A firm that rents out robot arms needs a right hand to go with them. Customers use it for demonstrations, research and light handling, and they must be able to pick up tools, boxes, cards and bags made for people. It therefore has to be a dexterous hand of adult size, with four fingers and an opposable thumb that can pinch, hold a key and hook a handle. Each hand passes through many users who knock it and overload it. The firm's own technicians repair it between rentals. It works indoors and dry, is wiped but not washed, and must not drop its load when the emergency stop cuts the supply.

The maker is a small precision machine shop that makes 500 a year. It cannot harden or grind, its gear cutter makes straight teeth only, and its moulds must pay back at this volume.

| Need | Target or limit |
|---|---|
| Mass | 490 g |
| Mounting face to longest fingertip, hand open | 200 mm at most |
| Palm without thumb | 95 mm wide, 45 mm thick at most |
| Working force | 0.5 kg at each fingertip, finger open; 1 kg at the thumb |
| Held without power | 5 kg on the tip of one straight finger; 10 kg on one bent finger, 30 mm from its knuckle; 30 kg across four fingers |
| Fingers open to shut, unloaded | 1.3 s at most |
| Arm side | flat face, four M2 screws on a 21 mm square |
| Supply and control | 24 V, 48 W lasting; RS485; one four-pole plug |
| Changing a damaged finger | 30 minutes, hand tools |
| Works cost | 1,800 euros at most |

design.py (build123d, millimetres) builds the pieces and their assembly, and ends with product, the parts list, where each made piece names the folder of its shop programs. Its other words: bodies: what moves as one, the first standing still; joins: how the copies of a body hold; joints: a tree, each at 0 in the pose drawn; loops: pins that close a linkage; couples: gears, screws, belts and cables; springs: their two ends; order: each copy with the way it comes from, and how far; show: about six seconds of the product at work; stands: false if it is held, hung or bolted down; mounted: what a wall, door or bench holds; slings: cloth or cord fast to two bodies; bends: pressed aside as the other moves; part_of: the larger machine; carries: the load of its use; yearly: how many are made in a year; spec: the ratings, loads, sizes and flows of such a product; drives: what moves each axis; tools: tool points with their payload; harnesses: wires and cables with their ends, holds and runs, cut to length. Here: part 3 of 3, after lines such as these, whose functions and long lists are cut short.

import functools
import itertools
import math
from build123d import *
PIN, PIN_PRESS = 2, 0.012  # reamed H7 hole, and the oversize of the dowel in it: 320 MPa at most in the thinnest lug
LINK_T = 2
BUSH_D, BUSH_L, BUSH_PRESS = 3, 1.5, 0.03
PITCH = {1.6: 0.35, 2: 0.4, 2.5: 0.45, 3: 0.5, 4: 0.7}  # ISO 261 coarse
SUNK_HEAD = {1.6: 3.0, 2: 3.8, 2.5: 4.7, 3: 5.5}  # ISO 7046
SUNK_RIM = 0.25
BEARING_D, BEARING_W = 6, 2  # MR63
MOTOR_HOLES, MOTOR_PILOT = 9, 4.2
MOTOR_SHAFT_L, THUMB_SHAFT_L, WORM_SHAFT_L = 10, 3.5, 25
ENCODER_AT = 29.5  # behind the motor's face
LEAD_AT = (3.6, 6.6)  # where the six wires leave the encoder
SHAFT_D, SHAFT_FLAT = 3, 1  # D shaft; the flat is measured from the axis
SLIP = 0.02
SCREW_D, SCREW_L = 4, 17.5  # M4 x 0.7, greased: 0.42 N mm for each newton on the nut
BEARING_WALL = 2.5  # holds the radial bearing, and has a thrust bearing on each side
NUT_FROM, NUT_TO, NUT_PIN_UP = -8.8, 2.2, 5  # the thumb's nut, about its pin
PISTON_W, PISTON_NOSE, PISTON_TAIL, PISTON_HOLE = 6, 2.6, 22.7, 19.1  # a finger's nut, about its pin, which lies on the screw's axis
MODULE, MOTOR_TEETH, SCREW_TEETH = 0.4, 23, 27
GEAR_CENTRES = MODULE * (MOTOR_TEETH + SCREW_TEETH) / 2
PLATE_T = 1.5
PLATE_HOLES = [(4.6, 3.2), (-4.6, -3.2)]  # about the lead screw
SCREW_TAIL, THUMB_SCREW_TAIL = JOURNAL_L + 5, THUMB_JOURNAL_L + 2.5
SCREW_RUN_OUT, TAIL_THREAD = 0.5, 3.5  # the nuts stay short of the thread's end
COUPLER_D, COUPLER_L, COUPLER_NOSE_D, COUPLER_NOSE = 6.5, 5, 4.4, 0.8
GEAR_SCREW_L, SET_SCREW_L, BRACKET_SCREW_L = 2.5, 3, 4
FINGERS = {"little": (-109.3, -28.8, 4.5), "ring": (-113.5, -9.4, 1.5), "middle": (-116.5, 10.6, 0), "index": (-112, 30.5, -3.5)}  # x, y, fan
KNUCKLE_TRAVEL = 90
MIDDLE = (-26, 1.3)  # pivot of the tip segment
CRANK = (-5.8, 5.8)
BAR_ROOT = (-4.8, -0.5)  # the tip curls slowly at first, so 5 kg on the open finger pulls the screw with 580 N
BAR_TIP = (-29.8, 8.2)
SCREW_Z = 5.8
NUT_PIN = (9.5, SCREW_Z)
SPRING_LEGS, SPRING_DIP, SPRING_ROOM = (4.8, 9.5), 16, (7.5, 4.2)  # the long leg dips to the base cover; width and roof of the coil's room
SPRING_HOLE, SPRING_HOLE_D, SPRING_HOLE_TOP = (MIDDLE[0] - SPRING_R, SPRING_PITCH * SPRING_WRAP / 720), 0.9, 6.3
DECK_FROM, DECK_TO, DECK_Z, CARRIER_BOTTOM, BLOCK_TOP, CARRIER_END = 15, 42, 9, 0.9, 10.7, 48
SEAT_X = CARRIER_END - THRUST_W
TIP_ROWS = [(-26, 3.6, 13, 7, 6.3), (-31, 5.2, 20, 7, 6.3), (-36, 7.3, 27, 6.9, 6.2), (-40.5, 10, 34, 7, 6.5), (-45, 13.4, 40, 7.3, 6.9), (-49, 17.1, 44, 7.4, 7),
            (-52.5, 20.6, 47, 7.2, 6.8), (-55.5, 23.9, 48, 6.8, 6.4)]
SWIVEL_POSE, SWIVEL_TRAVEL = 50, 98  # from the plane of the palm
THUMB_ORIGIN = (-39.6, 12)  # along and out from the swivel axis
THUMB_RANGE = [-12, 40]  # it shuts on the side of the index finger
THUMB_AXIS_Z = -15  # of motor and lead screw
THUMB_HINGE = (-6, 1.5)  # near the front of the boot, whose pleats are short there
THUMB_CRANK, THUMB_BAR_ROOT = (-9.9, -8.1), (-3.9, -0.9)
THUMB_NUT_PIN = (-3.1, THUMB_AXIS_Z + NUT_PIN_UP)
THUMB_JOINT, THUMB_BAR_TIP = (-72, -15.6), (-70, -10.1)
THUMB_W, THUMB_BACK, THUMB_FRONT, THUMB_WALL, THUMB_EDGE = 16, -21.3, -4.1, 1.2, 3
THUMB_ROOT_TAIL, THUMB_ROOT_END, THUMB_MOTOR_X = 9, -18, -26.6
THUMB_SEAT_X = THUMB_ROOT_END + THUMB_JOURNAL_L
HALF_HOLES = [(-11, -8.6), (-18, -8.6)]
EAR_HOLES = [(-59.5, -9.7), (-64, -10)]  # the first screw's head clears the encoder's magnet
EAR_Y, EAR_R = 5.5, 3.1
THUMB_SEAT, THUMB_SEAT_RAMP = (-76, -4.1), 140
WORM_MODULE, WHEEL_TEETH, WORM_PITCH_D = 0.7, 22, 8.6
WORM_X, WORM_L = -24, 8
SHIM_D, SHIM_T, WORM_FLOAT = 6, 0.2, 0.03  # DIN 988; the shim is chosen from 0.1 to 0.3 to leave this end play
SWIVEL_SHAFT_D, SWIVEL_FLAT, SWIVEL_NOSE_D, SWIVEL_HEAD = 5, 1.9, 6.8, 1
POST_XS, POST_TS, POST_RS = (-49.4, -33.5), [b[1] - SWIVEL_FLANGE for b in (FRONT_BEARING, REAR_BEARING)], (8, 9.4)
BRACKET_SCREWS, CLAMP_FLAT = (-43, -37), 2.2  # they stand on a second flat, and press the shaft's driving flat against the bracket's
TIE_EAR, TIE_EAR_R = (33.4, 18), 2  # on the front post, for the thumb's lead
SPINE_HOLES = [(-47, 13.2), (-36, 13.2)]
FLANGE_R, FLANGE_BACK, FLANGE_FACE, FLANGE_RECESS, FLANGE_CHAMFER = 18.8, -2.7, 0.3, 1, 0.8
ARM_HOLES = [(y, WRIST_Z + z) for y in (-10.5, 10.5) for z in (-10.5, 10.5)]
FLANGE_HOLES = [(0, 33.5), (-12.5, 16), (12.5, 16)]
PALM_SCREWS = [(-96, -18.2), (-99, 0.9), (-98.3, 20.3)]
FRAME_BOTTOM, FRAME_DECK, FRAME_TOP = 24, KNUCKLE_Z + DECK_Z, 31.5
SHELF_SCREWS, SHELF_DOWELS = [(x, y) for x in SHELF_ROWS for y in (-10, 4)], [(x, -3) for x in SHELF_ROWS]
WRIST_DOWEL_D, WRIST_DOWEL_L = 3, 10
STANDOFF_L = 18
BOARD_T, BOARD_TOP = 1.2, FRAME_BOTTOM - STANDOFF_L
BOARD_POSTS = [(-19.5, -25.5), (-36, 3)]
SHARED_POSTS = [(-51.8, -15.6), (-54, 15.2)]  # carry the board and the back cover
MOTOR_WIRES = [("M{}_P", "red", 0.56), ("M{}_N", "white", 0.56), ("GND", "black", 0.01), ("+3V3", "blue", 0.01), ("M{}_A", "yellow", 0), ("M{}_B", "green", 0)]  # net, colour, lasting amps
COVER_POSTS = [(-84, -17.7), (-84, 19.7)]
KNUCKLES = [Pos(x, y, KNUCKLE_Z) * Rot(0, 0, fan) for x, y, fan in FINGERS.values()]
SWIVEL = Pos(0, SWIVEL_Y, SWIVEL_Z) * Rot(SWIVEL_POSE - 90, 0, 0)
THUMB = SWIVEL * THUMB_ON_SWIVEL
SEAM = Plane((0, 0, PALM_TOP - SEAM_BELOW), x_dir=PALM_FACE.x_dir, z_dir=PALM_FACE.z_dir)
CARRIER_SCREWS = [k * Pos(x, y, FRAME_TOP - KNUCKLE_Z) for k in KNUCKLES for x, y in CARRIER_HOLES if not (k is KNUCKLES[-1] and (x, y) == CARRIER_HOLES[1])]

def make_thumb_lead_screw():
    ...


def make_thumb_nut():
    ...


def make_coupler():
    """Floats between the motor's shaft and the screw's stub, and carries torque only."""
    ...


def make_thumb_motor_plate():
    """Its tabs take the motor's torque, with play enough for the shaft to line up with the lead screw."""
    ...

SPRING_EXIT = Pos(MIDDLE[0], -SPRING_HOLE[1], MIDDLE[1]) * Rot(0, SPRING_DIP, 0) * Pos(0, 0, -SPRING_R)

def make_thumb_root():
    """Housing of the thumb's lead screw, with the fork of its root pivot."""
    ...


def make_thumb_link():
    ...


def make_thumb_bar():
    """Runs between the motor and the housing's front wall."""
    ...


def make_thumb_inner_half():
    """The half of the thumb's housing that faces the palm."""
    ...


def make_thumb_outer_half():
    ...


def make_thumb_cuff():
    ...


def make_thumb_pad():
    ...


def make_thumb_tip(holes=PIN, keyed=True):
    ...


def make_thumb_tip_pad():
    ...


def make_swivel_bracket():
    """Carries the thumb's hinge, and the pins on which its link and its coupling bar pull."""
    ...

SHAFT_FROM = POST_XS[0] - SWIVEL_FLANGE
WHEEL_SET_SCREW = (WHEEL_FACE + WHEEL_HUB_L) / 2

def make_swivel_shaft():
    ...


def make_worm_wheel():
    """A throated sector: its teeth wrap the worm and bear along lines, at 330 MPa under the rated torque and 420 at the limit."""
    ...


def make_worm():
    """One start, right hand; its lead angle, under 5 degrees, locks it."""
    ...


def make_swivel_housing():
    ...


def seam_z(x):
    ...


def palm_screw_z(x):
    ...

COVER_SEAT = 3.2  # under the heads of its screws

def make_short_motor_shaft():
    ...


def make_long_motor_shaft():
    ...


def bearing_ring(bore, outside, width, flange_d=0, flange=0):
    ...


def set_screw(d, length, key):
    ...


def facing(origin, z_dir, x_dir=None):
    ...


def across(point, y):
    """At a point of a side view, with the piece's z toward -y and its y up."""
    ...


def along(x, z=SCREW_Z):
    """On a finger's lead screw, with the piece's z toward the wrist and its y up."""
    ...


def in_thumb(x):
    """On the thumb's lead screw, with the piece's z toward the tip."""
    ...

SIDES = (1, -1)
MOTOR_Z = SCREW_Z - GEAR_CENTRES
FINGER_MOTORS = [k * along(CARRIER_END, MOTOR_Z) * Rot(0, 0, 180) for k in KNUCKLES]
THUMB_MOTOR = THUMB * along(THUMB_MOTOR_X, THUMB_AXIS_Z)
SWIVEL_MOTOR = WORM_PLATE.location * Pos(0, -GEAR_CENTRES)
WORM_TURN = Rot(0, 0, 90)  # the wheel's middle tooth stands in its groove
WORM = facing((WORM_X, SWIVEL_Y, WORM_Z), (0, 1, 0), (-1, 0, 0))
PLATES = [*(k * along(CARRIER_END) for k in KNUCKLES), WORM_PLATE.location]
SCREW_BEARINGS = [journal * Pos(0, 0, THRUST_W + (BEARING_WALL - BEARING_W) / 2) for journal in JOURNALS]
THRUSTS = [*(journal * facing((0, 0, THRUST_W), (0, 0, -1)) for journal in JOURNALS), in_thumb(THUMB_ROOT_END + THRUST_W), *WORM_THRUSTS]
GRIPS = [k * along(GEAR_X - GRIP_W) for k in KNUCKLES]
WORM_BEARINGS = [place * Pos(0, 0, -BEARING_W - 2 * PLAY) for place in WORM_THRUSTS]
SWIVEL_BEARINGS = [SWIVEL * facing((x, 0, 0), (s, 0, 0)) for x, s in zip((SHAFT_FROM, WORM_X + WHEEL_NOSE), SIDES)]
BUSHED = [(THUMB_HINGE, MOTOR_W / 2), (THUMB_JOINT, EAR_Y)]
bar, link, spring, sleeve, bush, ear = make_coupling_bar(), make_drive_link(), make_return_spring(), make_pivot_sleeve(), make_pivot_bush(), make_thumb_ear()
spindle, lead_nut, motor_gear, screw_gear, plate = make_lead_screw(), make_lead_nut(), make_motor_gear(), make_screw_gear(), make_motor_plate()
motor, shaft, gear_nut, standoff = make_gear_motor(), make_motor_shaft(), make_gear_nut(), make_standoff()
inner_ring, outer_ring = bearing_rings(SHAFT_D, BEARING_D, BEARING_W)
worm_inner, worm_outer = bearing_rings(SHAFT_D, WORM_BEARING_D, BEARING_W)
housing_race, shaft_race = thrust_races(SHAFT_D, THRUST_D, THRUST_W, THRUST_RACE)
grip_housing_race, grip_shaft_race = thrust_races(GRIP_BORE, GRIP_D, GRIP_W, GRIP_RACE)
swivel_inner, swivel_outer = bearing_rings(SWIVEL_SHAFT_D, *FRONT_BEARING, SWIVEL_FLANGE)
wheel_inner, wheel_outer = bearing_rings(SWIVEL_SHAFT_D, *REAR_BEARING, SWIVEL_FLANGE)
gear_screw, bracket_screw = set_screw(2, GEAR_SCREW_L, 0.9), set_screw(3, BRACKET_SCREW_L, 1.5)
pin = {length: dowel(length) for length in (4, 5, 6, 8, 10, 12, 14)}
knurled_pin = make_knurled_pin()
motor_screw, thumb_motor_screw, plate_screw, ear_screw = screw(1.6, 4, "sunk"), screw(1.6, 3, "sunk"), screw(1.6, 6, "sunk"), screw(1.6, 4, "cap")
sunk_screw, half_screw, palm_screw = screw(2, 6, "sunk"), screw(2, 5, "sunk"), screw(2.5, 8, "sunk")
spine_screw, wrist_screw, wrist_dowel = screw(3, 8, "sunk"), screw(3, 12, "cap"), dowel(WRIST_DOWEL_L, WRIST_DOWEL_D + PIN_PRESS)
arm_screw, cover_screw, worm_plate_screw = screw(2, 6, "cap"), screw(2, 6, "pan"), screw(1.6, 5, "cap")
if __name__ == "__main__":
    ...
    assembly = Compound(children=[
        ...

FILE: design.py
        *[place * motor for place in FINGER_MOTORS],  # Gear motor
        *[place * plate for place in PLATES],  # Motor plate
        THUMB * make_thumb_root(),  # Thumb root-1
        THUMB * make_thumb_inner_half(),  # Thumb inner half-1
        THUMB * make_thumb_outer_half(),  # Thumb outer half-1
        *[THUMB * across((0, 0), y) * ear for y in (EAR_Y, PLATE_T - EAR_Y)],  # Thumb ear
        THUMB * make_thumb_cuff(),  # Thumb cuff-1
        THUMB * make_thumb_pad(),  # Thumb pad-1
        THUMB * make_thumb_tip(),  # Thumb tip-1
        THUMB * make_thumb_tip_pad(),  # Thumb tip pad-1
        THUMB * across((0, 0), LINK_T / 2) * make_thumb_bar(),  # Thumb bar-1
        THUMB * across((0, 0), LINK_T / 2) * make_thumb_link(),  # Thumb link-1
        THUMB * Pos(THUMB_NUT_PIN[0], 0, THUMB_AXIS_Z) * Rot(0, 0, 180) * make_thumb_nut(),  # Thumb nut-1
        in_thumb(THUMB_SEAT_X) * make_thumb_lead_screw(),  # Thumb lead screw-1
        THUMB * along(THUMB_SEAT_X - THUMB_SCREW_TAIL - COUPLER_L + COUPLER_NOSE, THUMB_AXIS_Z) * make_coupler(),  # Coupler-1
        THUMB_MOTOR * motor,  # Thumb motor-1
        THUMB_MOTOR * make_short_motor_shaft(),  # Thumb motor shaft-1
        THUMB_MOTOR * make_thumb_motor_plate(),  # Thumb motor plate-1
        Location() * make_swivel_housing(),  # Swivel housing-1
        SWIVEL * make_swivel_bracket(),  # Swivel bracket-1
        SWIVEL * along(SHAFT_FROM, 0) * make_swivel_shaft(),  # Swivel shaft-1
        SWIVEL * along(WORM_X, 0) * make_worm_wheel(),  # Worm wheel-1
        SWIVEL * Pos(WORM_X + WHEEL_SET_SCREW, 0, SWIVEL_FLAT + SET_SCREW_L) * set_screw(3, SET_SCREW_L, 1.5),  # Set screw-1
        *[SWIVEL * facing((x, 0, -CLAMP_FLAT - BRACKET_SCREW_L), (0, 0, -1)) * bracket_screw for x in BRACKET_SCREWS],  # Bracket screw
        WORM * WORM_TURN * make_worm(),  # Worm-1
        WORM * Pos(0, 0, WORM_L / 2) * bearing_ring(SHAFT_D + SLIP, SHIM_D, SHIM_T),  # Worm shim-1
        SWIVEL_MOTOR * motor,  # Swivel motor-1
        SWIVEL_MOTOR * WORM_TURN * make_long_motor_shaft(),  # Swivel motor shaft-1
        *[place * inner_ring for place in SCREW_BEARINGS],  # Screw bearing inner
        *[place * outer_ring for place in SCREW_BEARINGS],  # Screw bearing outer
        *[place * worm_inner for place in WORM_BEARINGS],  # Worm bearing inner
        *[place * worm_outer for place in WORM_BEARINGS],  # Worm bearing outer
        *[place * housing_race for place in THRUSTS],  # Thrust bearing housing race
        *[place * shaft_race for place in THRUSTS],  # Thrust bearing shaft race
        *[place * grip_housing_race for place in GRIPS],  # Grip bearing housing race
        *[place * grip_shaft_race for place in GRIPS],  # Grip bearing shaft race
        SWIVEL_BEARINGS[0] * swivel_inner,  # Swivel bearing inner-1
        SWIVEL_BEARINGS[0] * swivel_outer,  # Swivel bearing outer-1
        SWIVEL_BEARINGS[1] * wheel_inner,  # Wheel bearing inner-1
        SWIVEL_BEARINGS[1] * wheel_outer,  # Wheel bearing outer-1
        *[k * across(p, 0) * sleeve for k in KNUCKLES for p in ((0, 0), MIDDLE)],  # Pivot sleeve
        *[THUMB * facing((x, s * (y - BUSH_L / 2), z), (0, -s, 0)) * bush for (x, z), y in BUSHED for s in SIDES],  # Pivot bush
        *[k * across(p, 7) * pin[14] for k in KNUCKLES for p in ((0, 0), MIDDLE)],  # Pivot pin
        *[k * across(CRANK, 5) * pin[10] for k in KNUCKLES],  # Crank pin
        *[k * across(BAR_ROOT, 3) * pin[6] for k in KNUCKLES],  # Link pin
        *[k * across(BAR_TIP, 4) * pin[8] for k in KNUCKLES],  # Clevis pin

        *[k * across(NUT_PIN, 2.5) * pin[5] for k in KNUCKLES],  # Nut pin
        THUMB * across(THUMB_NUT_PIN, 2) * pin[4],  # Thumb nut pin-1
        THUMB * across(THUMB_HINGE, 6) * pin[12],  # Thumb root pin-1
        *[THUMB * across(p, 2.5) * pin[5] for p in (THUMB_CRANK, THUMB_BAR_ROOT)],  # Bracket pin
        *[THUMB * across(p, THUMB_W / 2) * knurled_pin for p in (THUMB_JOINT, THUMB_BAR_TIP)],  # Thumb tip pin
        *[place * Pos(s * MOTOR_HOLES / 2, -GEAR_CENTRES, BEARING_WALL) * motor_screw for place in PLATES for s in SIDES],  # Motor screw
        *[THUMB_MOTOR * Pos(s * MOTOR_HOLES / 2, 0, PLATE_T) * thumb_motor_screw for s in SIDES],  # Thumb motor screw
        *[place * Pos(x, y, BEARING_WALL) * plate_screw for place in PLATES[:4] for x, y in PLATE_HOLES],  # Plate screw
        *[PLATES[4] * Pos(x, y) * Rot(180, 0, 0) * worm_plate_screw for x, y in PLATE_HOLES],  # Swivel plate screw
        *[THUMB * facing((x, s * (EAR_Y - PLATE_T), z), (0, -s, 0)) * ear_screw for s in SIDES for x, z in EAR_HOLES],  # Ear screw
        *[THUMB * facing((x, s * THUMB_W / 2, z), (0, s, 0)) * half_screw for s in SIDES for x, z in HALF_HOLES],  # Housing screw
        *[place * sunk_screw for place in CARRIER_SCREWS],  # Carrier screw
        *[Pos(x, y, FRAME_TOP) * spine_screw for x, y in SPINE_HOLES],  # Swivel screw
        *[Pos(x, y, FRAME_TOP) * wrist_screw for x, y in SHELF_SCREWS],  # Wrist screw
        *[Pos(x, y, FRAME_BOTTOM - WRIST_DOWEL_L / 2) * wrist_dowel for x, y in SHELF_DOWELS],  # Wrist dowel
        *[facing((FLANGE_FACE, y, z), (1, 0, 0)) * sunk_screw for y, z in FLANGE_HOLES],  # Flange screw
        *[facing((FLANGE_FACE, y, z), (1, 0, 0)) * arm_screw for y, z in ARM_HOLES],  # Arm screw
        *[Pos(x, y, palm_screw_z(x)) * palm_screw for x, y in PALM_SCREWS],  # Palm screw
        *[Pos(x, y, BOARD_TOP) * standoff for x, y in BOARD_POSTS + SHARED_POSTS + COVER_POSTS],  # Standoff
        *[Pos(x, y, BOARD_TOP - BOARD_T) * Rot(180, 0, 0) * cover_screw for x, y in BOARD_POSTS],  # Board screw
        *[Pos(x, y, COVER_SEAT) * Rot(180, 0, 0) * cover_screw for x, y in SHARED_POSTS + COVER_POSTS],  # Cover screw
    ])

# ================================================================ product
BLACK, GLOSS, GREY, DARK = "#242426 anodised", "#08080a gloss plastic", "#555555 anodised", "#3c3c3e plastic"
MADE = {
    ("aluminium 7075-T6", BLACK): ["Frame", "Wrist block", "Wrist flange", "Knuckle carrier", "Base segment", "Thumb root", "Swivel housing", "Swivel bracket"],
    ("aluminium 7075-T6", GREY): ["Tip lug", "Thumb inner half", "Thumb outer half"],
    # The sheet is bought half-hard (ASTM A666, yield 760 MPa) and the bar cold-drawn (400 MPa); the grades stand without their temper
    ("stainless steel 304", "stainless steel"): ["Coupling bar", "Thumb bar", "Motor plate", "Thumb motor plate", "Thumb ear"],
    ("stainless steel 303", "stainless steel"): ["Lead screw", "Thumb lead screw"],
    ("alloy steel 42CrMo4", "nickel"): ["Drive link"],  # the bar is bought quenched and tempered
    ("alloy steel 42CrMo4", "blackened steel"): ["Worm", "Swivel shaft"],  # likewise
    ("stainless spring steel 301", "stainless steel"): ["Return spring"],
    ("phosphor bronze", "bronze"): ["Thumb link", "Lead nut", "Thumb nut", "Pivot sleeve", "Pivot bush", "Worm wheel"],
    ("brass C360", "brass"): ["Motor gear", "Screw gear", "Coupler"],
    ("aluminium 5052-H32", "aluminium"): ["Rating plate"],
    ("PC-ABS", GLOSS): ["Palm shell", "Back cover"],
    ("PA6-GF30", DARK): ["Tip shell", "Base cover", "Thumb tip"],
    ("silicone", "#646464 rubber"): ["Palm pad", "Base pad", "Thumb cuff"],
    ("silicone", "#3a3a3b rubber"): ["Boot", "Tip pad", "Thumb pad", "Thumb tip pad"],  # the boot is Shore A 30 and the pads 50
    ("FR4", "green"): ["Main board"],
}


def thread(male, d, start, end):
    return {"male": male, "d": d, "pitch": PITCH[d], "from": start, "to": end}


def sunk(d, length):
    head = (SUNK_HEAD[d] - d) / 2 + SUNK_RIM
    return {"bought": f"countersunk cross-head screw ISO 7046 M{d} x {length}", "material": "stainless steel", "finish": "stainless steel", "threads": [thread(True, d, [0, 0, -head], [0, 0, -length])]}


def unit(name, grams, **more):
    return {"bought": name, "material": "steel", "finish": "steel", "grams": grams, **more}


def copies(name, *numbers):
    return [f"{name}-{n}" for n in numbers]


def share(name, n, each):
    """The copies of a piece that go into the nth unit, which takes each of them."""
    return copies(name, *range((n - 1) * each + 1, n * each + 1))


def rings(bearing, n):
    return [f"{bearing} bearing inner-{n}", f"{bearing} bearing outer-{n}"]


def races(n, bearing="Thrust"):
    return [f"{bearing} bearing shaft race-{n}", f"{bearing} bearing housing race-{n}"]


def spot(frame, point, y=0):
    return list((frame * Pos(point[0], y, point[1])).position)


def way(frame, x=0, y=0, z=0):
    return list((frame * Pos(x, y, z)).position - frame.position)


def hinge(name, on, moves, frame, point, **more):
    return {"name": name, "type": "hinge", "on": on, "moves": moves, "at": spot(frame, point), "axis": way(frame, y=1), **more}


def put(names, frame=None, travel=0, **towards):
    step = {"put": [names] if isinstance(names, str) else names}
    return step | {"from": way(frame, **towards), "travel": travel} if travel else step


def gear_motor(case, shaft, ratio, rpm, stall, shaft_l):
    name = f"high-power micro metal gear motor N30, {ratio}:1, 12 V, {rpm} rpm, {stall} N m and 1.4 A at stall, magnetic encoder, shaft {shaft_l} mm"
    threads = [thread(False, 1.6, [s * MOTOR_HOLES / 2, 0, 0], [s * MOTOR_HOLES / 2, 0, -1.5]) for s in SIDES]
    return {case: unit(name, 13.5, threads=threads), shaft: unit(name, round(1 + 0.05 * shaft_l, 1))}


pieces = {name: {"folder": name.lower().replace(" ", "_"), "material": material, "finish": finish} for (material, finish), names in MADE.items() for name in names}
pieces |= {
    **gear_motor("Gear motor", "Motor shaft", 30, 1100, 0.09, MOTOR_SHAFT_L),
    **gear_motor("Thumb motor", "Thumb motor shaft", 50, 660, 0.15, THUMB_SHAFT_L),
    **gear_motor("Swivel motor", "Swivel motor shaft", 100, 330, 0.27, WORM_SHAFT_L),
    **{f"Screw bearing {ring}": unit("ball bearing MR63, 3 x 6 x 2", grams) for ring, grams in (("inner", 0.08), ("outer", 0.14))},
    **{f"Worm bearing {ring}": unit("open ball bearing 618/3, 3 x 7 x 2", grams) for ring, grams in (("inner", 0.09), ("outer", 0.23))},
    **{f"Thrust bearing {race} race": unit("thrust ball bearing F3-8M, 3 x 8 x 3.5", grams) for race, grams in (("housing", 0.3), ("shaft", 0.55))},
    **{f"Grip bearing {race} race": unit("thrust ball bearing F6-12M, 6 x 12 x 4.5", grams) for race, grams in (("housing", 0.8), ("shaft", 1.4))},
    "Worm shim": unit(f"shim ring {SHAFT_D} x {SHIM_D} x {SHIM_T}, steel, DIN 988", 0.03),
    "Wrist dowel": {"bought": f"hardened and ground oversize dowel pin {WRIST_DOWEL_D + PIN_PRESS:g} x {WRIST_DOWEL_L}", "material": "steel", "finish": "steel"},
    **{f"Swivel bearing {ring}": unit("flanged ball bearing F695ZZ, 5 x 13 x 4", grams) for ring, grams in (("inner", 0.6), ("outer", 2.2))},
    **{f"Wheel bearing {ring}": unit("flanged ball bearing F625ZZ, 5 x 16 x 5", grams) for ring, grams in (("inner", 1), ("outer", 4.4))},
    **{name: {"bought": f"hardened and ground oversize dowel pin {PIN + PIN_PRESS:g} x {length}", "material": "steel", "finish": "steel"}
       for name, length in (("Pivot pin", 14), ("Crank pin", 10), ("Link pin", 6), ("Clevis pin", 8), ("Nut pin", 5), ("Thumb nut pin", 4), ("Thumb root pin", 12), ("Bracket pin", 5))},
    "Thumb tip pin": {"bought": f"hardened hinge pin {PIN} x {THUMB_W}, knurled at one end", "material": "steel", "finish": "steel"},
    "Motor screw": sunk(1.6, 4), "Thumb motor screw": sunk(1.6, 3), "Housing screw": sunk(2, 5), "Carrier screw": sunk(2, 6), "Flange screw": sunk(2, 6), "Palm screw": sunk(2.5, 8),
    "Plate screw": sunk(1.6, 6), "Swivel screw": sunk(3, 8), "Wrist screw": {"bought": "ISO4762 M3x12"}, "Gear screw": {"bought": "ISO4026 M2x2.5"},
    # The cap screws are class 12.9: an arm screw is drawn to 1.3 kN, and the 30 kg load pulls on it with 630 N.
    "Swivel plate screw": {"bought": "ISO4762 M1.6x5"}, "Arm screw": {"bought": "ISO4762 M2x6"}, "Ear screw": {"bought": "ISO4762 M1.6x4"},
    "Board screw": {"bought": "ISO7045 M2x6"}, "Cover screw": {"bought": "ISO7045 M2x6"}, "Gear nut": {"bought": "ISO4032 M3"},
    "Set screw": {"bought": "ISO4026 M3x3"}, "Bracket screw": {"bought": "ISO4026 M3x4"},
    "Standoff": {"bought": f"male-female hexagon standoff M2 x {STANDOFF_L} + 4, 4 across flats, aluminium", "material": "aluminium", "finish": "aluminium",
                 "threads": [thread(False, 2, [0, 0, 0], [0, 0, 7]), thread(True, 2, [0, 0, STANDOFF_L], [0, 0, STANDOFF_L + 4])]},
}
for name, tail in (("Lead screw", SCREW_TAIL), ("Thumb lead screw", THUMB_SCREW_TAIL)):
    pieces[name]["threads"] = [thread(True, SCREW_D, [0, 0, -SCREW_RUN_OUT], [0, 0, -SCREW_L]), thread(True, 3, [0, 0, tail - TAIL_THREAD], [0, 0, tail])]
pieces["Lead nut"]["threads"] = [thread(False, SCREW_D, [PISTON_TAIL - SCREW_L, 0, 0], [PISTON_TAIL, 0, 0])]
pieces["Thumb nut"]["threads"] = [thread(False, SCREW_D, [NUT_FROM, 0, 0], [NUT_TO, 0, 0])]

HAND = Location()
bodies, joins, joints, loops, couples, springs, drives, order = {"palm": []}, [], [], [], [], [], [], []
LEAD = PITCH[SCREW_D] / 360  # mm a degree

for n, (finger, k) in enumerate(zip(FINGERS, KNUCKLES), 1):
    own = lambda *names: [f"{name}-{n}" for name in names]
    sleeves, (knuckle_pin, middle_pin), (nose_pin, clevis_pin) = share("Pivot sleeve", n, 2), share("Pivot pin", n, 2), own("Link pin", "Clevis pin")
    bodies |= {
        f"{finger} base": [*own("Base segment", "Base cover", "Base pad", "Crank pin", "Return spring"), sleeves[0], middle_pin],
        f"{finger} tip": [*own("Tip lug", "Tip shell", "Tip pad"), sleeves[1], clevis_pin],
        f"{finger} bar": own("Coupling bar"),
        f"{finger} link": own("Drive link"),
        f"{finger} nut": own("Lead nut", "Nut pin"),
        f"{finger} screw": own("Lead screw", "Screw gear", "Gear nut", "Screw bearing inner", "Thrust bearing shaft race", "Grip bearing shaft race"),
        f"{finger} rotor": own("Motor shaft", "Motor gear", "Gear screw"),
    }
    pressed = {"Knuckle carrier": [knuckle_pin, nose_pin], "Base segment": [sleeves[0], middle_pin, *own("Crank pin")], "Tip lug": [sleeves[1], clevis_pin], "Lead nut": own("Nut pin")}
    joins += [[part, *own(holder), "press"] for holder, parts in pressed.items() for part in parts]
    joins += [[*own(*pair), "glue"] for pair in (("Base pad", "Base segment"), ("Base cover", "Base segment"), ("Tip shell", "Tip lug"), ("Screw bearing outer", "Motor plate"))]
    joins.append([*own("Tip pad", "Tip shell"), "overmould"])
    joints += [
        hinge(f"{finger} knuckle", "palm", f"{finger} base", k, (0, 0), range=[0, KNUCKLE_TRAVEL]),
        hinge(f"{finger} middle joint", f"{finger} base", f"{finger} tip", k, MIDDLE),  # travels 55 degrees, from 38 bent to 93, where the tip lies on the palm
        hinge(f"{finger} bar", "palm", f"{finger} bar", k, BAR_ROOT),
        hinge(f"{finger} link", f"{finger} base", f"{finger} link", k, CRANK),
        hinge(f"{finger} nut", "palm", f"{finger} nut", k, (NUT_PIN[0], SCREW_Z), type="slide", axis=way(k, x=1)),
        hinge(f"{finger} screw", "palm", f"{finger} screw", k, (SEAT_X + BEARING_W, SCREW_Z), axis=way(k, x=1)),
        hinge(f"{finger} rotor", "palm", f"{finger} rotor", k, (CARRIER_END, MOTOR_Z), axis=way(k, x=1)),
    ]
    loops += [{"between": [f"{finger} {a}", f"{finger} {b}"], "at": spot(k, point), "axis": way(k, y=1)} for a, b, point in (("bar", "tip", BAR_TIP), ("link", "nut", NUT_PIN))]
    couples += [{"follows": f"{finger} screw", "drive": f"{finger} nut", "ratio": -1 / LEAD, "between": own("Lead screw", "Lead nut")},
                {"follows": f"{finger} rotor", "drive": f"{finger} screw", "ratio": -SCREW_TEETH / MOTOR_TEETH, "between": own("Motor gear", "Screw gear")}]
    springs.append({"copy": f"Return spring-{n}", "from": [f"{finger} base", spot(k * SPRING_EXIT, (SPRING_LEGS[1], 0))],
                    "to": [f"{finger} tip", spot(k, (SPRING_HOLE[0], MIDDLE[1] + SPRING_LEGS[0]), SPRING_HOLE[1])]})
    # Rated is 40% of stall (0.56 A, 93 N on the nut) for the second that a stroke takes, and peak the bridge's limit (0.9 A, 149 N), less the spring.
    # Both hold for the shortest crank, 5.8 mm at either end of the range. The tip then presses with 7 and 11 N when open, and with 10 and 16 N at 60 degrees.
    drives.append({"joint": f"{finger} knuckle", "by": own("Gear motor", "Motor shaft"), "rated": 0.52, "peak": 0.84, "speed": 85})
    order += [
        {"group": f"{finger} link", "steps": [put(own("Lead nut")), put(own("Drive link"), k, 10, x=-1), put(own("Nut pin"), k, 10, y=1)]},
        {"group": f"{finger} motor", "steps": [put(own("Motor plate")), put(rings("Screw", n), k, 5, x=1), put(own("Gear motor", "Motor shaft"), k, 12, x=-1), put(share("Motor screw", n, 2), k, 10, x=1)]},
        {"group": f"{finger} base", "steps": [put(own("Base segment")), put(sleeves[0], k, 12, y=1), put(own("Base pad"), k, 10, z=1)]},
        {"group": f"{finger} fingertip", "steps": [put(own("Tip shell")), put(own("Tip pad"), k, 20, z=1)]},
        {"group": f"{finger} tip", "steps": [put(own("Tip lug")), put(own("Return spring"), k, 10, z=-1), put(sleeves[1], k, 12, y=1), put(f"@{finger} fingertip", k, 15, x=-1)]},
        {"group": finger, "steps": [
            put(own("Knuckle carrier")), put(own("Coupling bar"), k, 15, x=-1), put(nose_pin, k, 10, y=1), put(f"@{finger} base", k, 20, z=1), put(knuckle_pin, k, 20, y=1),
            put(f"@{finger} link", k, 15, z=1), put(own("Crank pin"), k, 20, y=1), put(own("Lead screw"), k, 30, x=1), put(races(n), k, 20, x=1), put(f"@{finger} motor", k, 45, x=1),
            *(put(names, k, 15, x=1) for names in (share("Plate screw", n, 2), races(n, "Grip"), own("Screw gear"), own("Gear nut"), own("Motor gear"))), put(own("Gear screw"), k, 10, z=-1),
            put(f"@{finger} tip", k, 35, x=-1), put([middle_pin, clevis_pin], k, 20, y=1), put(own("Base cover"), k, 10, z=-1)]},
    ]

thumb_bushes = share("Pivot bush", 1, 4)
HALVES = ["Thumb inner half-1", "Thumb outer half-1"]
bodies |= {
    "swivel": ["Swivel bracket-1", "Swivel shaft-1", "Worm wheel-1", "Set screw-1", "Thumb root pin-1", *copies("Bracket pin", 1, 2), *copies("Bracket screw", 1, 2),
               "Swivel bearing inner-1", "Wheel bearing inner-1"],
    "worm": ["Worm-1", "Worm shim-1", "Swivel motor shaft-1", *copies("Worm bearing inner", 1, 2), *share("Thrust bearing shaft race", 4, 2)],
    "thumb": ["Thumb root-1", *HALVES, "Thumb motor-1", "Thumb motor plate-1", "Thumb cuff-1", "Thumb pad-1", *copies("Thumb ear", 1, 2), *copies("Thumb motor screw", 1, 2),
              *share("Ear screw", 1, 4), *share("Housing screw", 1, 4), *thumb_bushes, "Screw bearing outer-5", *share("Thrust bearing housing race", 3, 2)],
    "thumb tip": ["Thumb tip-1", "Thumb tip pad-1", *copies("Thumb tip pin", 1, 2)],
    "thumb bar": ["Thumb bar-1"], "thumb link": ["Thumb link-1"], "thumb nut": ["Thumb nut-1", "Thumb nut pin-1"],
    "thumb screw": ["Thumb lead screw-1", "Gear nut-5", "Coupler-1", "Thumb motor shaft-1", "Screw bearing inner-5", *share("Thrust bearing shaft race", 3, 2)],
}
pressed = {"Swivel bracket-1": ["Thumb root pin-1", *copies("Bracket pin", 1, 2)], "Thumb root-1": thumb_bushes[:2], "Thumb ear-1": thumb_bushes[2:3],
           "Thumb ear-2": thumb_bushes[3:], "Thumb tip-1": copies("Thumb tip pin", 1, 2), "Thumb nut-1": ["Thumb nut pin-1"], "Wrist block-1": copies("Wrist dowel", 1, 2)}
joins += [[part, holder, "press"] for holder, parts in pressed.items() for part in parts]
# Silicone is bonded with silicone adhesive and nylon with epoxy; the small radial bearings take retaining compound in their seats.
# The set screws and all screws in metal take medium thread locker, which the joins leave out
joins += [[a, b, "glue"] for a, b in (("Rating plate-1", "Wrist flange-1"), ("Thumb pad-1", HALVES[0]), ("Thumb cuff-1", HALVES[0]))]
joins += [["Screw bearing outer-5", "Thumb root-1", "glue"], *([ring, "Swivel housing-1", "glue"] for ring in copies("Worm bearing outer", 1, 2))]
# A gear nut's thread carries the pull; thread locker keeps the nut from turning.
joins += [[f"Gear nut-{n}", spindle, "glue"] for n, spindle in enumerate([*share("Lead screw", 1, 4), "Thumb lead screw-1"], 1)]
joins.append(["Thumb tip pad-1", "Thumb tip-1", "overmould"])
# Opening the boot's pleats takes up to 3 N, which the four barbs at the front of its foot share.
joins += [["Palm pad-1", "Palm shell-1", "snap"], *(["Boot-1", shell, "snap"] for shell in ("Palm shell-1", "Back cover-1"))]  # soft barbs that are pulled through holes
joints += [
    hinge("thumb swivel", "palm", "swivel", SWIVEL, (THUMB_ORIGIN[0], 0), axis=[1, 0, 0], range=[-SWIVEL_POSE, SWIVEL_TRAVEL - SWIVEL_POSE]),
    hinge("worm", "palm", "worm", WORM, (0, 0), axis=[0, 1, 0]),
    hinge("thumb flexion", "swivel", "thumb", THUMB, THUMB_HINGE, range=THUMB_RANGE),
    hinge("thumb tip joint", "thumb", "thumb tip", THUMB, THUMB_JOINT),
    hinge("thumb bar", "swivel", "thumb bar", THUMB, THUMB_BAR_ROOT),
    hinge("thumb link", "swivel", "thumb link", THUMB, THUMB_CRANK),
    hinge("thumb nut", "thumb", "thumb nut", THUMB, (THUMB_NUT_PIN[0], THUMB_AXIS_Z), type="slide", axis=way(THUMB, x=1)),
    hinge("thumb screw", "thumb", "thumb screw", THUMB, (THUMB_ROOT_END + BEARING_W, THUMB_AXIS_Z), axis=way(THUMB, x=1)),
]
loops += [{"between": [a, b], "at": spot(THUMB, point), "axis": way(THUMB, y=1)} for a, b, point in (("thumb bar", "thumb tip", THUMB_BAR_TIP), ("thumb link", "thumb nut", THUMB_NUT_PIN))]
couples += [{"follows": "thumb screw", "drive": "thumb nut", "ratio": -1 / LEAD, "between": ["Thumb lead screw-1", "Thumb nut-1"]},
            {"follows": "worm", "drive": "thumb swivel", "ratio": -WHEEL_TEETH, "between": ["Worm-1", "Worm wheel-1"]}]
# The thumb's nut gives 123 N rated and 197 N at the limit, after its guide's friction, on a crank of 9 to 11.3 mm: at least 13 and 20 N at the pad.
drives += [{"joint": "thumb flexion", "by": ["Thumb motor-1", "Thumb motor shaft-1"], "rated": 1.07, "peak": 1.7, "speed": 42},
           {"joint": "thumb swivel", "by": ["Swivel motor-1", "Swivel motor shaft-1"], "rated": 1.02, "peak": 1.6, "speed": 90}]  # the greased worm passes on 43%
order += [
    {"group": "bracket", "steps": [put("Swivel bracket-1"), put(["Thumb link-1", "Thumb bar-1"], THUMB, 15, z=-1), put(copies("Bracket pin", 1, 2), THUMB, 10, y=1)]},
    # Each ear is pushed against the front wall and toward the root while its screws are tightened to 0.29 N m.
    *({"group": f"thumb half {n}", "steps": [put(f"Thumb ear-{n}"), put(thumb_bushes[n + 1], THUMB, 5, y=s), put(HALVES[n - 1], THUMB, 15, y=s), put(share("Ear screw", n, 2), THUMB, 10, y=-s)]}
      for n, s in enumerate(SIDES, 1)),
    {"group": "thumb motor", "steps": [put(["Thumb motor-1", "Thumb motor shaft-1"]), put("Thumb motor plate-1", THUMB, 10, x=1), put(copies("Thumb motor screw", 1, 2), THUMB, 10, x=1)]},
    {"group": "thumb tip", "steps": [put("Thumb tip-1"), put("Thumb tip pad-1", THUMB, 12, z=1)]},
    {"group": "thumb", "steps": [
        put("Thumb root-1"), *(put(b, THUMB, 5, y=s) for b, s in zip(thumb_bushes, SIDES)), put(rings("Screw", 5), THUMB, 10, x=-1), put(races(5), THUMB, 15, z=-1),
        put("Thumb lead screw-1", THUMB, 35, x=1), put("Thumb nut-1", THUMB, 20, x=1), *(put(names, THUMB, 10, x=-1) for names in (races(6), "Gear nut-5", "Coupler-1", "@thumb motor")),
        put("@bracket", THUMB, 20, z=1), put(["Thumb root pin-1", "Thumb nut pin-1"], THUMB, 15, y=1),
        *(put(names, THUMB, 15, y=s) for n, s in ((2, -1), (1, 1)) for names in (f"@thumb half {n}", share("Housing screw", n, 2))),
        put("Thumb cuff-1", THUMB, 40, x=-1), put("Thumb pad-1", THUMB, 10, z=1), put("@thumb tip", THUMB, 15, x=-1), put(copies("Thumb tip pin", 1, 2), THUMB, 20, y=1)]},
    {"group": "swivel motor", "steps": [put(["Swivel motor-1", "Swivel motor shaft-1"]), put("Motor plate-5", HAND, 30, y=1), put(share("Motor screw", 5, 2), HAND, 10, y=1)]},
    {"group": "swivel", "steps": [
        put("Swivel housing-1"),
        *(put(rings("Worm", n), HAND, 10, y=-s) for n, s in enumerate(SIDES, 1)),
        put(rings("Swivel", 1), HAND, 20, x=-1), put(rings("Wheel", 1), HAND, 20, x=1),
        put("@thumb", SWIVEL, 20, z=1), put("Swivel shaft-1", HAND, 40, x=-1), put("Worm wheel-1", HAND, 20, x=1), put("Set screw-1", SWIVEL, 10, z=1),
        put(copies("Bracket screw", 1, 2), SWIVEL, 10, z=-1),
        *(put(names, HAND, 15, z=-1) for names in (races(7), races(8), "Worm-1", "Worm shim-1")), put("@swivel motor", HAND, 30, y=-1), put(copies("Swivel plate screw", 1, 2), HAND, 10, y=-1)]},
    # The barbs of pad and boot are pulled through the loose shell, from its open side.
    {"group": "palm cover", "steps": [put("Palm shell-1"), put("Palm pad-1", HAND, 30, z=1), put("Boot-1", SWIVEL, 40, z=1)]},
    put("Frame-1"),
    *(put(f"@{finger}", HAND, 25, z=-1) for finger in FINGERS), put(share("Carrier screw", 1, len(CARRIER_SCREWS)), HAND, 10, z=1),
    put("@swivel", HAND, 40, y=1), put(copies("Swivel screw", 1, 2), HAND, 10, z=1),
    put("Wrist block-1", HAND, 30, x=1), put(copies("Wrist dowel", 1, 2), HAND, 15, z=1), put(share("Wrist screw", 1, 4), HAND, 15, z=1),
    put(share("Standoff", 1, 6), HAND, 20, z=-1), put("Main board-1", HAND, 15, z=-1), put(copies("Board screw", 1, 2), HAND, 10, z=-1),
    put("@palm cover") | {"path": [[0, 0, 16], [-20, 0, 60]]}, put(share("Palm screw", 1, 3), HAND, 10, z=1),
    # The back cover hangs open on the boot's skirt while those barbs are pulled through, and is then swung shut; it opens the same way for service.
    put("Back cover-1", HAND, 25, z=-1) | {"turn": {"at": [0, 42, seam_z(0)], "axis": list(SEAM.x_dir), "angle": 60}}, put(share("Cover screw", 1, 4), HAND, 15, z=-1),
    put("Wrist flange-1", HAND, 10, x=1), put(share("Flange screw", 1, 3), HAND, 10, x=1), put([*share("Arm screw", 1, 4), "Rating plate-1"], HAND, 10, x=1),
]


def motor_lead(n, name, copy, place, runs, holds=None, out=1, laid="Board screw-1"):
    """The six wires that a motor comes with, to socket n + 1 of the board."""
    solder = lambda dx, dy: list((place * Pos(LEAD_AT[0] + dx, LEAD_AT[1] + dy, -ENCODER_AT - (out < 0))).position)
    pins = {str(k + 1): solder(0.9 * (k % 3 - 1), 0.9 * (k // 3 - 0.5)) for k in range(len(MOTOR_WIRES))}
    return {"name": f"{name} motor lead", "after": laid, "holds": holds or {}, "runs": runs,
            "ends": {"motor": {"on": copy, "by": "lead", "at": solder(0, 0), "out": way(place, z=out), "row": way(place, x=1), "pins": pins},
                     "board": {"board": "Main board-1", "ref": f"J{n + 1}", "after": "Board screw-1", "keyed": "each lead is cut to the length of its own socket"}},
            "wires": [[net.format(n), f"motor.{k}", f"board.{k}", f"AWG30 silicone {colour}", amps] for k, (net, colour, amps) in enumerate(MOTOR_WIRES, 1)]}


# Rails: 24 V, 2 A from the arm on J1 (latched, 6 A a pin), through a slow 3 A fuse, a reverse diode and a surge clamp; 12 V, 5 A from converter U1, for the motors, whose braking a second clamp takes;
# 3.3 V, 0.1 A from U2, for controller U6, transceiver U7 and the encoders. RS485 comes in on J1 too, and passes clamp D5 on its way to U7.
# Motors take 0.56 A at rated load, and their shunts limit them to 0.9 A. U6 reads the shunts through biased filters, staggers the starts, and holds the total to 5 A at 12 V and the lasting draw on J1 to 2 A.
# Little and ring finger: bridge U3, J2 and J3. Middle and index finger: U4, J4 and J5.
# Thumb and swivel: U5, J6 and J7. Each lead also carries its motor's encoder to a timer of U6.
# U6 turns the swivel's current down as the thumb shuts toward that axis, so that the pad pushes sideways with 40 N at most.
# Each axis finds its zero at low current against a metal stop past its open end.
# There are no brakes: lead screws and worm lock themselves, and hold a grip with the motors off. The arm's stop button cuts the 24 V.
harnesses = [motor_lead(n, finger.capitalize(), f"Gear motor-{n}", place, [["motor", 8, "can", length, "board"]],
                        {"can": {"by": "tape", "on": f"Gear motor-{n}", "at": spot(k, (26, MOTOR_Z - LEAD_AT[1]), -LEAD_AT[0] + 1), "along": way(k, x=1)}})
             for n, (finger, k, place, length) in enumerate(zip(FINGERS, KNUCKLES, FINGER_MOTORS, (16, 20, 23, 19)), 1)]
harnesses += [
    motor_lead(5, "Thumb", "Thumb motor-1", THUMB_MOTOR,
               [["motor", 15.2, "channel", 19, "window"], {"via": ["window", 48, [-50, 35, 32], "post"], "cover": "braid"}, ["post", 22, "board"]],
               {"channel": {"by": "tape", "on": "Thumb motor-1", "at": spot(THUMB, (-41, -8.6), 3.6), "along": way(THUMB, x=1)},
                "window": {"tie": HALVES[0], "at": spot(THUMB, (-23.6, -5.4), 4.5), "along": way(THUMB, x=0.7, z=0.7), "after": "Housing screw-1"},
                "post": {"tie": "Swivel housing-1", "at": [POST_XS[0] + POST_TS[0] / 2, TIE_EAR[0] + TIE_EAR_R + 1.3, TIE_EAR[1]], "along": [0, 0, -1], "after": "Swivel shaft-1"}},
               laid="Thumb bar-1"),
    motor_lead(6, "Swivel", "Swivel motor-1", SWIVEL_MOTOR, [["motor", 31, [-27.6, -29, 18.5], [-27.6, -36, 13], "board"]], out=-1),
]

knuckles = lambda *angles: {f"{finger} knuckle": angle for finger, angle in zip(FINGERS, angles)}
product = {
    "name": "Five-finger robot hand",
    "yearly": 500,
    "pieces": pieces, "bodies": bodies, "joins": joins, "joints": joints, "loops": loops, "couples": couples, "springs": springs,
    "drives": drives, "order": order, "harnesses": harnesses,
    "slings": [["Boot-1", "palm", "thumb"]],  # a bellows, barbed to the palm shell and beaded into the thumb's housing; its pleats open and fold without stretching
    # The bracket presses the boot's flank aside when the thumb lies flat, and the nut's end its rear when the thumb shuts.
    "bends": [["Boot-1", "Swivel bracket-1"], ["Boot-1", "Thumb nut-1"]],
    "show": [
        {"move": knuckles(88, 88, 88, 88) | {"thumb swivel": -48, "thumb flexion": -11}, "seconds": 1.3},  # hook grip
        {"move": knuckles(88, 88, 60, 30) | {"thumb flexion": 38.5}, "seconds": 1.4},  # key grip
        {"move": knuckles(0, 0, 0, 0) | {"thumb flexion": 0}, "seconds": 1.2},
        {"move": {"thumb swivel": 38}, "seconds": 1.1},
        {"move": knuckles(0, 0, 0, 39.5) | {"thumb flexion": 10}, "seconds": 0.7},  # pinch
        {"move": knuckles(80, 76, 43, 43) | {"thumb swivel": 47.5}, "seconds": 1.1},  # tripod grip
        {"move": knuckles(88, 88, 88, 0) | {"thumb swivel": -10, "thumb flexion": -10}, "seconds": 0.9},  # pointing
        {"move": knuckles(0, 0, 0, 0) | {"thumb swivel": 0, "thumb flexion": 0}, "seconds": 1.2},
    ],
    "tools": [*({"on": f"Tip pad-{n}", "at": spot(k, TIP_ROWS[-1]), "payload_kg": 0.5} for n, k in enumerate(KNUCKLES, 1)),
              {"on": "Thumb tip pad-1", "at": spot(THUMB, (THUMB_SEAT[0] - 8, 0)), "payload_kg": 1}],
    "carries": [{"on": copies("Base segment", 1, 2, 3, 4), "newtons": 300, "way": [0, 0, -1]}],
    "spec": {"grams": 490, "volts": 24, "watts": 48,
             "size": [183, None, None],
             "loads": [{"on": "Tip pad-3", "newtons": 50, "way": [0, 0, -1]},  # 5 kg on one straight finger, without power
                       {"on": "Thumb tip pad-1", "newtons": 9.8, "way": way(THUMB, z=-1)},
                       {"joint": "middle knuckle", "newton_metres": 3}]},  # 10 kg on one bent finger, 30 mm from the knuckle
    "stands": False, "mounted": ["Wrist flange-1"], "part_of": "robot arm",  # the arm's adapter goes under four cap screws, longer than those drawn by its thickness
}
